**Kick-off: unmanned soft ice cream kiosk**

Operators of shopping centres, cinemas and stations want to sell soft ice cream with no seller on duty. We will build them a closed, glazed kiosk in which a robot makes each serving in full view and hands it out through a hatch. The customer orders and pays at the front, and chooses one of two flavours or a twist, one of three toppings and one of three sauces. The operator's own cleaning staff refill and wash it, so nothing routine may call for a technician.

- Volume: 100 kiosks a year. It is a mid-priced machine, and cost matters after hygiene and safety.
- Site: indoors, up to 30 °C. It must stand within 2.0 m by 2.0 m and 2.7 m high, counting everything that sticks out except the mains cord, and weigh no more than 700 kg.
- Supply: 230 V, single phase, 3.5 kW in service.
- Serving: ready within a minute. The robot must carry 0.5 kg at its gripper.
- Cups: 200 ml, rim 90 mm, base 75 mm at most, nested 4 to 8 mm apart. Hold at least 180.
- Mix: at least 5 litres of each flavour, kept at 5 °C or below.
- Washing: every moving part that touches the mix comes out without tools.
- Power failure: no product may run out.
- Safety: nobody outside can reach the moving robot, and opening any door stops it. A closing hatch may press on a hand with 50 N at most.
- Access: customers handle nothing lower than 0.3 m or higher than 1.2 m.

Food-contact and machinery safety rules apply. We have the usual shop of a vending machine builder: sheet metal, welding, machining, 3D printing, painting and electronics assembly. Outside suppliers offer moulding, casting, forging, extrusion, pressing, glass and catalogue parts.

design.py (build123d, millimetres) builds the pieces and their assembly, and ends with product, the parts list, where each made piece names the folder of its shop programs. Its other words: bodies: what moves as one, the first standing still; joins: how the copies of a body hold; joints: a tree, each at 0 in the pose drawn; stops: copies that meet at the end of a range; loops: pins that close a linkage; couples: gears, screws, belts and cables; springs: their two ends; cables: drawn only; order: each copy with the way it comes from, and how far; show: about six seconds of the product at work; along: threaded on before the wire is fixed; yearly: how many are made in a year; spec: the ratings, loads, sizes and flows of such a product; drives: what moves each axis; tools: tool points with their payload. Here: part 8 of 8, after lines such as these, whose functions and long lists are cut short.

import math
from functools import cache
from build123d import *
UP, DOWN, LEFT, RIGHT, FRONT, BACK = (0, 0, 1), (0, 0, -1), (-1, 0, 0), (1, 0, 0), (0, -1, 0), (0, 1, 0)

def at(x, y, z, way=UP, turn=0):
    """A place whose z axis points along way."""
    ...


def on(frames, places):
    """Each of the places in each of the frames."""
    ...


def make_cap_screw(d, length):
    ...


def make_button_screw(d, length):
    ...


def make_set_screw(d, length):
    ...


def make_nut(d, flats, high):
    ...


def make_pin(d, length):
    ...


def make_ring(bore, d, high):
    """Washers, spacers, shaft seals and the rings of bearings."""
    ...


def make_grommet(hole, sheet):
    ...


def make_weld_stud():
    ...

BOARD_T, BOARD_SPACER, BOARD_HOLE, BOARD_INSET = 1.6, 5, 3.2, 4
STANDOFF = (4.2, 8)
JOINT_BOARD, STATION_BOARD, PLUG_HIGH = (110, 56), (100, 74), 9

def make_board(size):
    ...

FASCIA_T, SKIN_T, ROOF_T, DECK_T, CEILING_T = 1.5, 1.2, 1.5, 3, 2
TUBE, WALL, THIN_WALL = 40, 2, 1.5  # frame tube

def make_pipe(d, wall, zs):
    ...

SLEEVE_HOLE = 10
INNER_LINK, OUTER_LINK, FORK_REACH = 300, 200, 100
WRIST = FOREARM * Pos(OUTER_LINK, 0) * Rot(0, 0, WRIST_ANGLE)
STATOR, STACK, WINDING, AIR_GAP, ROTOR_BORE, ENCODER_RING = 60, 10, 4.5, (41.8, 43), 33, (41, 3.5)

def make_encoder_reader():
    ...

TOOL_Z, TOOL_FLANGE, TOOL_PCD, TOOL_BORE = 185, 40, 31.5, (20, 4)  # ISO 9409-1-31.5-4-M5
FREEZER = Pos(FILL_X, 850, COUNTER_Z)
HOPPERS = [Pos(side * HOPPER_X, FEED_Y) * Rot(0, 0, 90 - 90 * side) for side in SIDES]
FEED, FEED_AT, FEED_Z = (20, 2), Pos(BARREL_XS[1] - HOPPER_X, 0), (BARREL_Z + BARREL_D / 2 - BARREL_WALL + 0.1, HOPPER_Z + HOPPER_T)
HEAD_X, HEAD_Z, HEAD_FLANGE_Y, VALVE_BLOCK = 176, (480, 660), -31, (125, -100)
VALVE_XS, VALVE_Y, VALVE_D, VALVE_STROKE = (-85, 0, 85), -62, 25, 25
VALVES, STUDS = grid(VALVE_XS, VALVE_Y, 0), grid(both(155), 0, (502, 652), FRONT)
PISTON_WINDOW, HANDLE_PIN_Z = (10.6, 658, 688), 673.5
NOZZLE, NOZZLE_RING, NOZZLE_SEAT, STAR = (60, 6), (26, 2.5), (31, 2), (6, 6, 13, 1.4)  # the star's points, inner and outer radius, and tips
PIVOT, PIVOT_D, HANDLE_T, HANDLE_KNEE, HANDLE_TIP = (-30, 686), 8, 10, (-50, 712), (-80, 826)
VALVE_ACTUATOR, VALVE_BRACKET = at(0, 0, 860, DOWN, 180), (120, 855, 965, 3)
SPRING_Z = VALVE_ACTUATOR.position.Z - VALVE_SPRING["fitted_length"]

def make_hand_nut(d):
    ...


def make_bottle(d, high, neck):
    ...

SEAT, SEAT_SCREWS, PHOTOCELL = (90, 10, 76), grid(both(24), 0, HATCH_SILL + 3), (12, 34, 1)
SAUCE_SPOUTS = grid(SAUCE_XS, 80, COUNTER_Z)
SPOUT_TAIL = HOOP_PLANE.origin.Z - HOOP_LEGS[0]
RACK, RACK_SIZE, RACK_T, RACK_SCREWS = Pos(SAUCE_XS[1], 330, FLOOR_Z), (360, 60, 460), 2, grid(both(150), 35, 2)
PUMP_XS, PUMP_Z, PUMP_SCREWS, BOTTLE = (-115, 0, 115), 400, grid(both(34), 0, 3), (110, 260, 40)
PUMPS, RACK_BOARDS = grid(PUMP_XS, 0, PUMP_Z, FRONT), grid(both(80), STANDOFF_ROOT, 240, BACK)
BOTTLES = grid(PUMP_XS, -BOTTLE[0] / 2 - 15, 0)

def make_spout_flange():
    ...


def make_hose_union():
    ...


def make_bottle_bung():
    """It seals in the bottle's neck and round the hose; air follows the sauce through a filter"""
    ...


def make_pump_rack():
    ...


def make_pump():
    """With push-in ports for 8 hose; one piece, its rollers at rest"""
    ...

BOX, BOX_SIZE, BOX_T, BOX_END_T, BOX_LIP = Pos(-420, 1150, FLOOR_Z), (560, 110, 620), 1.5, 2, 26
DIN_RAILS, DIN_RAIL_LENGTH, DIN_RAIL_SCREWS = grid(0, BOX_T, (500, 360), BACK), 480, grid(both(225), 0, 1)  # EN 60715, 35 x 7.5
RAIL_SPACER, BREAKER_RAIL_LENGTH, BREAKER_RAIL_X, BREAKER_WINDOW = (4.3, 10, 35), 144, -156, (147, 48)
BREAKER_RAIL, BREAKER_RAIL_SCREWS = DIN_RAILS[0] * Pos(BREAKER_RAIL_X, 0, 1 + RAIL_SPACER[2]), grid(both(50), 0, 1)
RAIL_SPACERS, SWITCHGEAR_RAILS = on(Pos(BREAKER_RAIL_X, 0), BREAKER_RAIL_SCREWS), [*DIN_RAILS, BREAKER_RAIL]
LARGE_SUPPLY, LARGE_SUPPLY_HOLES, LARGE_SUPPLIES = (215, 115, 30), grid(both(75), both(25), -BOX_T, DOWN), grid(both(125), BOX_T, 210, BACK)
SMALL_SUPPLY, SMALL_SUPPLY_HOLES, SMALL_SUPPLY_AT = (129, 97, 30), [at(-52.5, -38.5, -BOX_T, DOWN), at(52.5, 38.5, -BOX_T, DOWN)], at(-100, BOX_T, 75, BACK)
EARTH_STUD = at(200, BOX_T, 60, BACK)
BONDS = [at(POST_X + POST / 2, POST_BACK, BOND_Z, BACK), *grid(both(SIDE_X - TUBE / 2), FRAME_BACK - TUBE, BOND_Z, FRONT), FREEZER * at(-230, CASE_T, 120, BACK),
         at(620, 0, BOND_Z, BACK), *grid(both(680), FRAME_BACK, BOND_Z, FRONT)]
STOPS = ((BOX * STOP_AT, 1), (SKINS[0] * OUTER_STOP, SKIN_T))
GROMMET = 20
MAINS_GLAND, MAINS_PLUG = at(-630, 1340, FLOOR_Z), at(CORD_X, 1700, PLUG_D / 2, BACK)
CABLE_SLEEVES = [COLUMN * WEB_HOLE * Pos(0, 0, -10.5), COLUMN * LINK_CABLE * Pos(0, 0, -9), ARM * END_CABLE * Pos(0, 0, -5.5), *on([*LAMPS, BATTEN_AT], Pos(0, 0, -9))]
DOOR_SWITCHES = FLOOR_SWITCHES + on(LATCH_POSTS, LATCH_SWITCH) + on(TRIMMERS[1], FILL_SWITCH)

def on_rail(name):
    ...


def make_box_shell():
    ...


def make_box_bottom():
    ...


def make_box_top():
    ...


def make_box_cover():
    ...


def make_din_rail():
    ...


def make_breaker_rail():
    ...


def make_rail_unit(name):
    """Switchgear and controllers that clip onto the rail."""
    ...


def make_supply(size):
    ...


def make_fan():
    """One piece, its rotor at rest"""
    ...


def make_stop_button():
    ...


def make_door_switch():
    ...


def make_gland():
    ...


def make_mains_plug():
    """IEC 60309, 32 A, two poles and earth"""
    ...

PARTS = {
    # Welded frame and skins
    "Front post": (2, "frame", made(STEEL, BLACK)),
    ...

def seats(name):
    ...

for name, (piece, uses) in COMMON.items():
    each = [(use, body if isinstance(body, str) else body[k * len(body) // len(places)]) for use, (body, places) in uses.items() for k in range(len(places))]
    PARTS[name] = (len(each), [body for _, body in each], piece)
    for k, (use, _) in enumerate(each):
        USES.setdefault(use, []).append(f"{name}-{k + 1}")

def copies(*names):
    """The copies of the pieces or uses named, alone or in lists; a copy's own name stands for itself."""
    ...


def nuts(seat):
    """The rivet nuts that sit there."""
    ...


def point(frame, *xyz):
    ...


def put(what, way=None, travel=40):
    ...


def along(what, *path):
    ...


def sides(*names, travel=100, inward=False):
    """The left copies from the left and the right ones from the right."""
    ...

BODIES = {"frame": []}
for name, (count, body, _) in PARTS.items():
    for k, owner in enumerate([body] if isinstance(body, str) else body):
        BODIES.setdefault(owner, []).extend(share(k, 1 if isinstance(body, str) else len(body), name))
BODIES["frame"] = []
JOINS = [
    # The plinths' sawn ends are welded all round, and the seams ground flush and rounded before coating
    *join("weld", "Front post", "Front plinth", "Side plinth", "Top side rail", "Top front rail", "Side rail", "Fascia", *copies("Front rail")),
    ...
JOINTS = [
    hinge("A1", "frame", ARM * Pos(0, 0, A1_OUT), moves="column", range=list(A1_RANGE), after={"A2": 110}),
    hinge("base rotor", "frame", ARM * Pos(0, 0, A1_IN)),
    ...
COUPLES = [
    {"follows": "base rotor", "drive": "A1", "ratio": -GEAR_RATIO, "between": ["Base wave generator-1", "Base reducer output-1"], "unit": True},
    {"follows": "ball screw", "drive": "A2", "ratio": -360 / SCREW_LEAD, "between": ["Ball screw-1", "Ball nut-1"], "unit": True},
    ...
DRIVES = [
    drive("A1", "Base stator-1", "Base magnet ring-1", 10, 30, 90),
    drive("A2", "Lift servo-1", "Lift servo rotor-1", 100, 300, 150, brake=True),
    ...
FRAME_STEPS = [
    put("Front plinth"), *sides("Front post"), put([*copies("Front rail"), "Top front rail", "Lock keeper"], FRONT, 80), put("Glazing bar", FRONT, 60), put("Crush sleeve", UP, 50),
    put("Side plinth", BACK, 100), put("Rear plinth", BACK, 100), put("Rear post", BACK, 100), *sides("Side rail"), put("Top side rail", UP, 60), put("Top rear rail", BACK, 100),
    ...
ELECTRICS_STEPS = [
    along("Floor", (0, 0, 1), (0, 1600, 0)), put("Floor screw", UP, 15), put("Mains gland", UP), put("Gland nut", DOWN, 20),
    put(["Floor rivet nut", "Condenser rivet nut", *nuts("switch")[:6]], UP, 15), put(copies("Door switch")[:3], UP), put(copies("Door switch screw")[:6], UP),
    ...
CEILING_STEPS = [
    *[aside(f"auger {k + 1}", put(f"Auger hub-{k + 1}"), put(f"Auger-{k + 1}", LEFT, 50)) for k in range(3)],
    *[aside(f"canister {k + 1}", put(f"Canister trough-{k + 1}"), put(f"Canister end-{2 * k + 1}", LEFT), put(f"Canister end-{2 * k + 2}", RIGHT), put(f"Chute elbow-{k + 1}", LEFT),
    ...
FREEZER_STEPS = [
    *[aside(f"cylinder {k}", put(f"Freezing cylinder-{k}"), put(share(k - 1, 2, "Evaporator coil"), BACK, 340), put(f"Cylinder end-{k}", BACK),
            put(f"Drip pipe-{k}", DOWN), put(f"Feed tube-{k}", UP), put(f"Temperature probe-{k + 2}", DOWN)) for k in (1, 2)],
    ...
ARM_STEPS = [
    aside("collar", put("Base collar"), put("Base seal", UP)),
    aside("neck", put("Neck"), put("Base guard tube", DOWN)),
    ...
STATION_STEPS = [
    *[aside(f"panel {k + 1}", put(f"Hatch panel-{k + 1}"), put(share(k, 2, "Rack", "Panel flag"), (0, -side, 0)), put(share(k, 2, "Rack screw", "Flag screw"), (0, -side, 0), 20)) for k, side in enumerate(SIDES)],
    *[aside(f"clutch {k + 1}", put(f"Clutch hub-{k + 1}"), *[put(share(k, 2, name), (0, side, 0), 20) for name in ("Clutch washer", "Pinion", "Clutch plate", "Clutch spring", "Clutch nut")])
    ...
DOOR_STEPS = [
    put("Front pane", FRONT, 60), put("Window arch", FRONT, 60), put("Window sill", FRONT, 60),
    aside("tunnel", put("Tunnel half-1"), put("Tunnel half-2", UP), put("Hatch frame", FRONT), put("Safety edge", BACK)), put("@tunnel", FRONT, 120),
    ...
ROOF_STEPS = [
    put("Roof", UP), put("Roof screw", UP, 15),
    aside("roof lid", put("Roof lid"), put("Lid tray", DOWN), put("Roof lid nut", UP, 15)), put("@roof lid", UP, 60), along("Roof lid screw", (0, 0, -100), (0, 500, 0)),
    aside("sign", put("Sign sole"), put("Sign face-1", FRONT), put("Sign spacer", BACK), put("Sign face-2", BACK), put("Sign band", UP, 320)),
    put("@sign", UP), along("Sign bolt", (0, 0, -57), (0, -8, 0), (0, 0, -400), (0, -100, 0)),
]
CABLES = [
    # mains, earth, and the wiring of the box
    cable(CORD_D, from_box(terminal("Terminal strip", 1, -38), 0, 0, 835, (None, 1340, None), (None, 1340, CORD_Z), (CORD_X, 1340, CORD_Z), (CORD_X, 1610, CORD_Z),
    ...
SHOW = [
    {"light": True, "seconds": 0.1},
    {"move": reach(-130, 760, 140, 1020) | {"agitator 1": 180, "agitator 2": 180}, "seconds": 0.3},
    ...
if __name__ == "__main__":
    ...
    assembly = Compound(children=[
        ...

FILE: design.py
        *[place * make_spout_flange() for place in SAUCE_SPOUTS],  # Spout flange
        *[place * make_nut(16, 24, 8) for place in on(SAUCE_SPOUTS, at(0, 0, -DECK_T, DOWN))],  # Spout nut
        *[place * make_hose_union() for place in on(SAUCE_SPOUTS, Pos(0, 0, SPOUT_TAIL))],  # Hose union
        RACK * make_pump_rack(),  # Pump rack-1
        *[place * make_pump() for place in on(RACK, PUMPS)],  # Sauce pump
        *[place * make_button_screw(4, 12) for place in on(RACK, on(PUMPS, PUMP_SCREWS))],  # Pump screw
        *[place * make_bottle(*BOTTLE) for place in on(RACK, BOTTLES)],  # Sauce bottle
        *[place * make_bottle_bung() for place in on(RACK * Pos(0, 0, BOTTLE[1]), BOTTLES)],  # Bottle bung
        *[place * make_board(STATION_BOARD) for place in on(on(RACK, RACK_BOARDS), Pos(0, 0, BOARD_SPACER))],  # Rack board
        BOX * make_box_shell(),  # Box shell-1
        BOX * make_box_bottom(),  # Box bottom-1
        BOX * make_box_top(),  # Box top-1
        BOX * make_box_cover(),  # Box cover-1
        *[place * make_din_rail() for place in on(BOX, DIN_RAILS)],  # Mounting rail
        BOX * BREAKER_RAIL * make_breaker_rail(),  # Breaker rail-1
        *[place * make_ring(*RAIL_SPACER) for place in on(BOX * DIN_RAILS[0], RAIL_SPACERS)],  # Breaker rail spacer
        *[place * make_cap_screw(4, 50) for place in on(BOX * BREAKER_RAIL, BREAKER_RAIL_SCREWS)],  # Breaker rail screw
        *[place * make_rail_unit("Isolator") for place in on_rail("Isolator")],  # Isolator
        *[place * make_rail_unit("Earth leakage breaker") for place in on_rail("Earth leakage breaker")],  # Earth leakage breaker
        *[place * make_rail_unit("Circuit breaker") for place in on_rail("Circuit breaker")],  # Circuit breaker
        *[place * make_rail_unit("Terminal strip") for place in on_rail("Terminal strip")],  # Terminal strip
        *[place * make_rail_unit("Contactor") for place in on_rail("Contactor")],  # Contactor
        *[place * make_rail_unit("Safety relay") for place in on_rail("Safety relay")],  # Safety relay
        *[place * make_rail_unit("Controller") for place in on_rail("Controller")],  # Controller
        *[place * make_rail_unit("Ordering computer") for place in on_rail("Ordering computer")],  # Ordering computer
        *[place * make_rail_unit("Router") for place in on_rail("Router")],  # Router
        *[place * make_rail_unit("Small fuse") for place in on_rail("Small fuse")],  # Small fuse
        *[place * make_rail_unit("Freezer fuse") for place in on_rail("Freezer fuse")],  # Freezer fuse
        *[place * make_rail_unit("Station fuse") for place in on_rail("Station fuse")],  # Station fuse
        *[place * make_rail_unit("Diode terminal") for place in on_rail("Diode terminal")],  # Diode terminal
        BOX * LARGE_SUPPLIES[1] * make_supply(LARGE_SUPPLY),  # Arm supply-1
        BOX * LARGE_SUPPLIES[0] * make_supply(LARGE_SUPPLY),  # Station supply-1
        *[place * make_button_screw(4, 6) for place in on(BOX, on(LARGE_SUPPLIES, LARGE_SUPPLY_HOLES))],  # Large supply screw
        BOX * SMALL_SUPPLY_AT * make_supply(SMALL_SUPPLY),  # Computer supply-1
        BOX * EARTH_STUD * at(0, 0, -BOX_T, DOWN) * make_button_screw(4, 12),  # Earth stud-1
        BOX * EARTH_STUD * make_ring(4.3, 8, 0.5),  # Earth washer-1
        *[place * make_weld_stud() for place in BONDS],  # Earth weld stud
        *[place * make_ring(5.3, 10, 0.6) for place in on(BONDS, Pos(0, 0, 1))],  # Bond washer
        *[place * make_nut(5, 8, 4.7) for place in on(BONDS, Pos(0, 0, 1.6))],  # Bond nut
        *[place * make_stop_button() for place, _ in STOPS],  # Stop button
        *[place * make_door_switch() for place in DOOR_SWITCHES],  # Door switch
        MAINS_GLAND * make_gland(),  # Mains gland-1
        MAINS_GLAND * at(0, 0, -DECK_T, DOWN) * make_nut(20, 26, 5),  # Gland nut-1
        MAINS_PLUG * make_mains_plug(),  # Mains plug-1
        *[place * make_ring(8, SLEEVE_HOLE + 0.3, 9) for place in CABLE_SLEEVES],  # Cable sleeve
        *[place * make_grommet(GROMMET, WALL) for place in seats("Grommet")],  # Grommet
        *[place * make_grommet(GROMMET, THIN_WALL) for place in seats("Thin sheet grommet")],  # Thin sheet grommet
        *[place * make_ring(3, *STANDOFF) for place in seats("Board standoff")],  # Board standoff
        *[place * make_button_screw(3, 6) for place in seats("Button screw M3x6")],  # Button screw M3x6
        *[place * make_button_screw(3, 8) for place in seats("Button screw M3x8")],  # Button screw M3x8
        *[place * make_button_screw(4, 8) for place in seats("Button screw M4x8")],  # Button screw M4x8
        *[place * make_button_screw(4, 12) for place in seats("Button screw M4x12")],  # Button screw M4x12
        *[place * make_button_screw(4, 35) for place in seats("Button screw M4x35")],  # Button screw M4x35
        *[place * make_button_screw(5, 12) for place in seats("Button screw M5x12")],  # Button screw M5x12
        *[place * make_button_screw(4, 12) for place in seats("Stainless screw M4x12")],  # Stainless screw M4x12
        *[place * make_button_screw(4, 16) for place in seats("Stainless screw M4x16")],  # Stainless screw M4x16
        *[place * make_button_screw(5, 12) for place in seats("Stainless screw M5x12")],  # Stainless screw M5x12
        *[place * make_cap_screw(3, 10) for place in seats("Cap screw M3x10")],  # Cap screw M3x10
        *[place * make_cap_screw(4, 16) for place in seats("Cap screw M4x16")],  # Cap screw M4x16
        *[place * make_pin(4, 12) for place in seats("Dowel 4x12")],  # Dowel 4x12
        *[place * make_button_screw(3, 5) for place in seats("Button screw M3x5")],  # Button screw M3x5
        *[place * make_button_screw(3, 10) for place in seats("Button screw M3x10")],  # Button screw M3x10
        *[place * make_button_screw(3, 8) for place in seats("Locked screw M3x8")],  # Locked screw M3x8
        *[place * make_cap_screw(3, 20) for place in seats("Cap screw M3x20")],  # Cap screw M3x20
        *[place * make_cap_screw(4, 25) for place in seats("Cap screw M4x25")],  # Cap screw M4x25
        *[place * make_cap_screw(4, 35) for place in seats("Cap screw M4x35")],  # Cap screw M4x35
        *[place * make_set_screw(4, 8) for place in seats("Set screw M4x8")],  # Set screw M4x8
        *[place * make_nut(4, 7, 3.2) for place in seats("Nut M4")],  # Nut M4
        *[place * make_nut(6, 10, 3) for place in seats("Thin nut M6")],  # Thin nut M6
        *[place * make_nut(12, 18, 6) for place in seats("Thin nut M12x1")],  # Thin nut M12x1
        *[place * make_hand_nut(6) for place in seats("Knurled nut M6")],  # Knurled nut M6
        *[place * make_ring(BOARD_HOLE, 6, BOARD_SPACER) for place in seats("Board spacer")],  # Board spacer
        *[place * make_ring(ROTOR_BORE, *ENCODER_RING) for place in seats("Encoder ring")],  # Encoder ring
        *[place * make_encoder_reader() for place in seats("Encoder")],  # Encoder
        *[place * make_pipe(PHOTOCELL[0], 0, (-PHOTOCELL[1], 0)) for place in seats("Photocell")],  # Photocell
        *[place * make_fan() for place in seats("Fan")],  # Fan
    ])

product = {
    "name": "Robotic soft ice cream kiosk",
    "yearly": 100,
    "pieces": {name: {"folder": name.lower().replace(" ", "_")} | piece if "bought" not in piece else piece for name, (_, _, piece) in PARTS.items()},
    "bodies": BODIES,
    "joins": JOINS,
    "joints": JOINTS,
    "stops": [{"joint": name, "at": 0, "between": list(pair)}
              for name, pair in zip(("front door", "left door", "right door"), zip(copies("Front door", "Rear door"), copies("Fascia", "Rear post")))],
    "loops": [{"between": [f"handle {k + 1}", f"valve {k + 1}"], "type": "slot", "at": point(FREEZER * valve, 0, 0, HANDLE_PIN_Z), "axis": list(RIGHT), "along": [0, -PIVOT[0], HANDLE_PIN_Z - PIVOT[1]]}
              for k, valve in enumerate(VALVES)],
    "springs": [{"copy": f"Valve spring-{k + 1}", "from": [f"valve {k + 1}", point(FREEZER * valve, 0, 0, SPRING_Z)], "to": ["frame", point(FREEZER * valve * VALVE_ACTUATOR, 0, 0, 0)]} for k, valve in enumerate(VALVES)],
    "couples": COUPLES,
    "drives": DRIVES,
    "tools": [{"on": "Fork-1", "at": point(WRIST, FORK_REACH, 0, TOOL_Z), "payload_kg": 0.5}],
    "cables": CABLES,
    "order": [*FRAME_STEPS, *ELECTRICS_STEPS, along("Waste bottle", (0, 0, 30), (-150, 0, 0), (0, 900, 0)), put("Waste cap", UP, 90), along("Counter", (0, 0, 12), (0, 1600, 0)), put("Counter screw", UP, 15),
              put(["Counter grommet", "Well grommet", nuts("counter")], UP, 15), along(nuts("case fan"), (0, 0, -120), (0, 450, 0)), put("Case fan", DOWN), put("Case fan screw", DOWN, 70),
              *CEILING_STEPS, *ARM_STEPS, *FREEZER_STEPS, *STATION_STEPS, *sides("Rear liner", travel=80, inward=True), *ROOF_STEPS, *DOOR_STEPS, put("Mains plug", UP)],
    "show": SHOW,
    "spec": {"grams": 515000, "volts": 230, "watts": 3500, "flows": [
        {"of": "ice cream mix", "bar": 0.5, "in": point(FREEZER * HOPPERS[hopper] * FEED_AT, 0, 0, FEED_Z[1] + 80), "out": point(FREEZER * VALVES[k], 0, 0, HEAD_Z[0] - NOZZLE[1] + 1),
         "open": {f"valve {k + 1}": VALVE_STROKE}, "shut": {f"valve {k + 1}": 0}, "bore": 6} for k, hopper in ((0, 0), (2, 1))]},
}
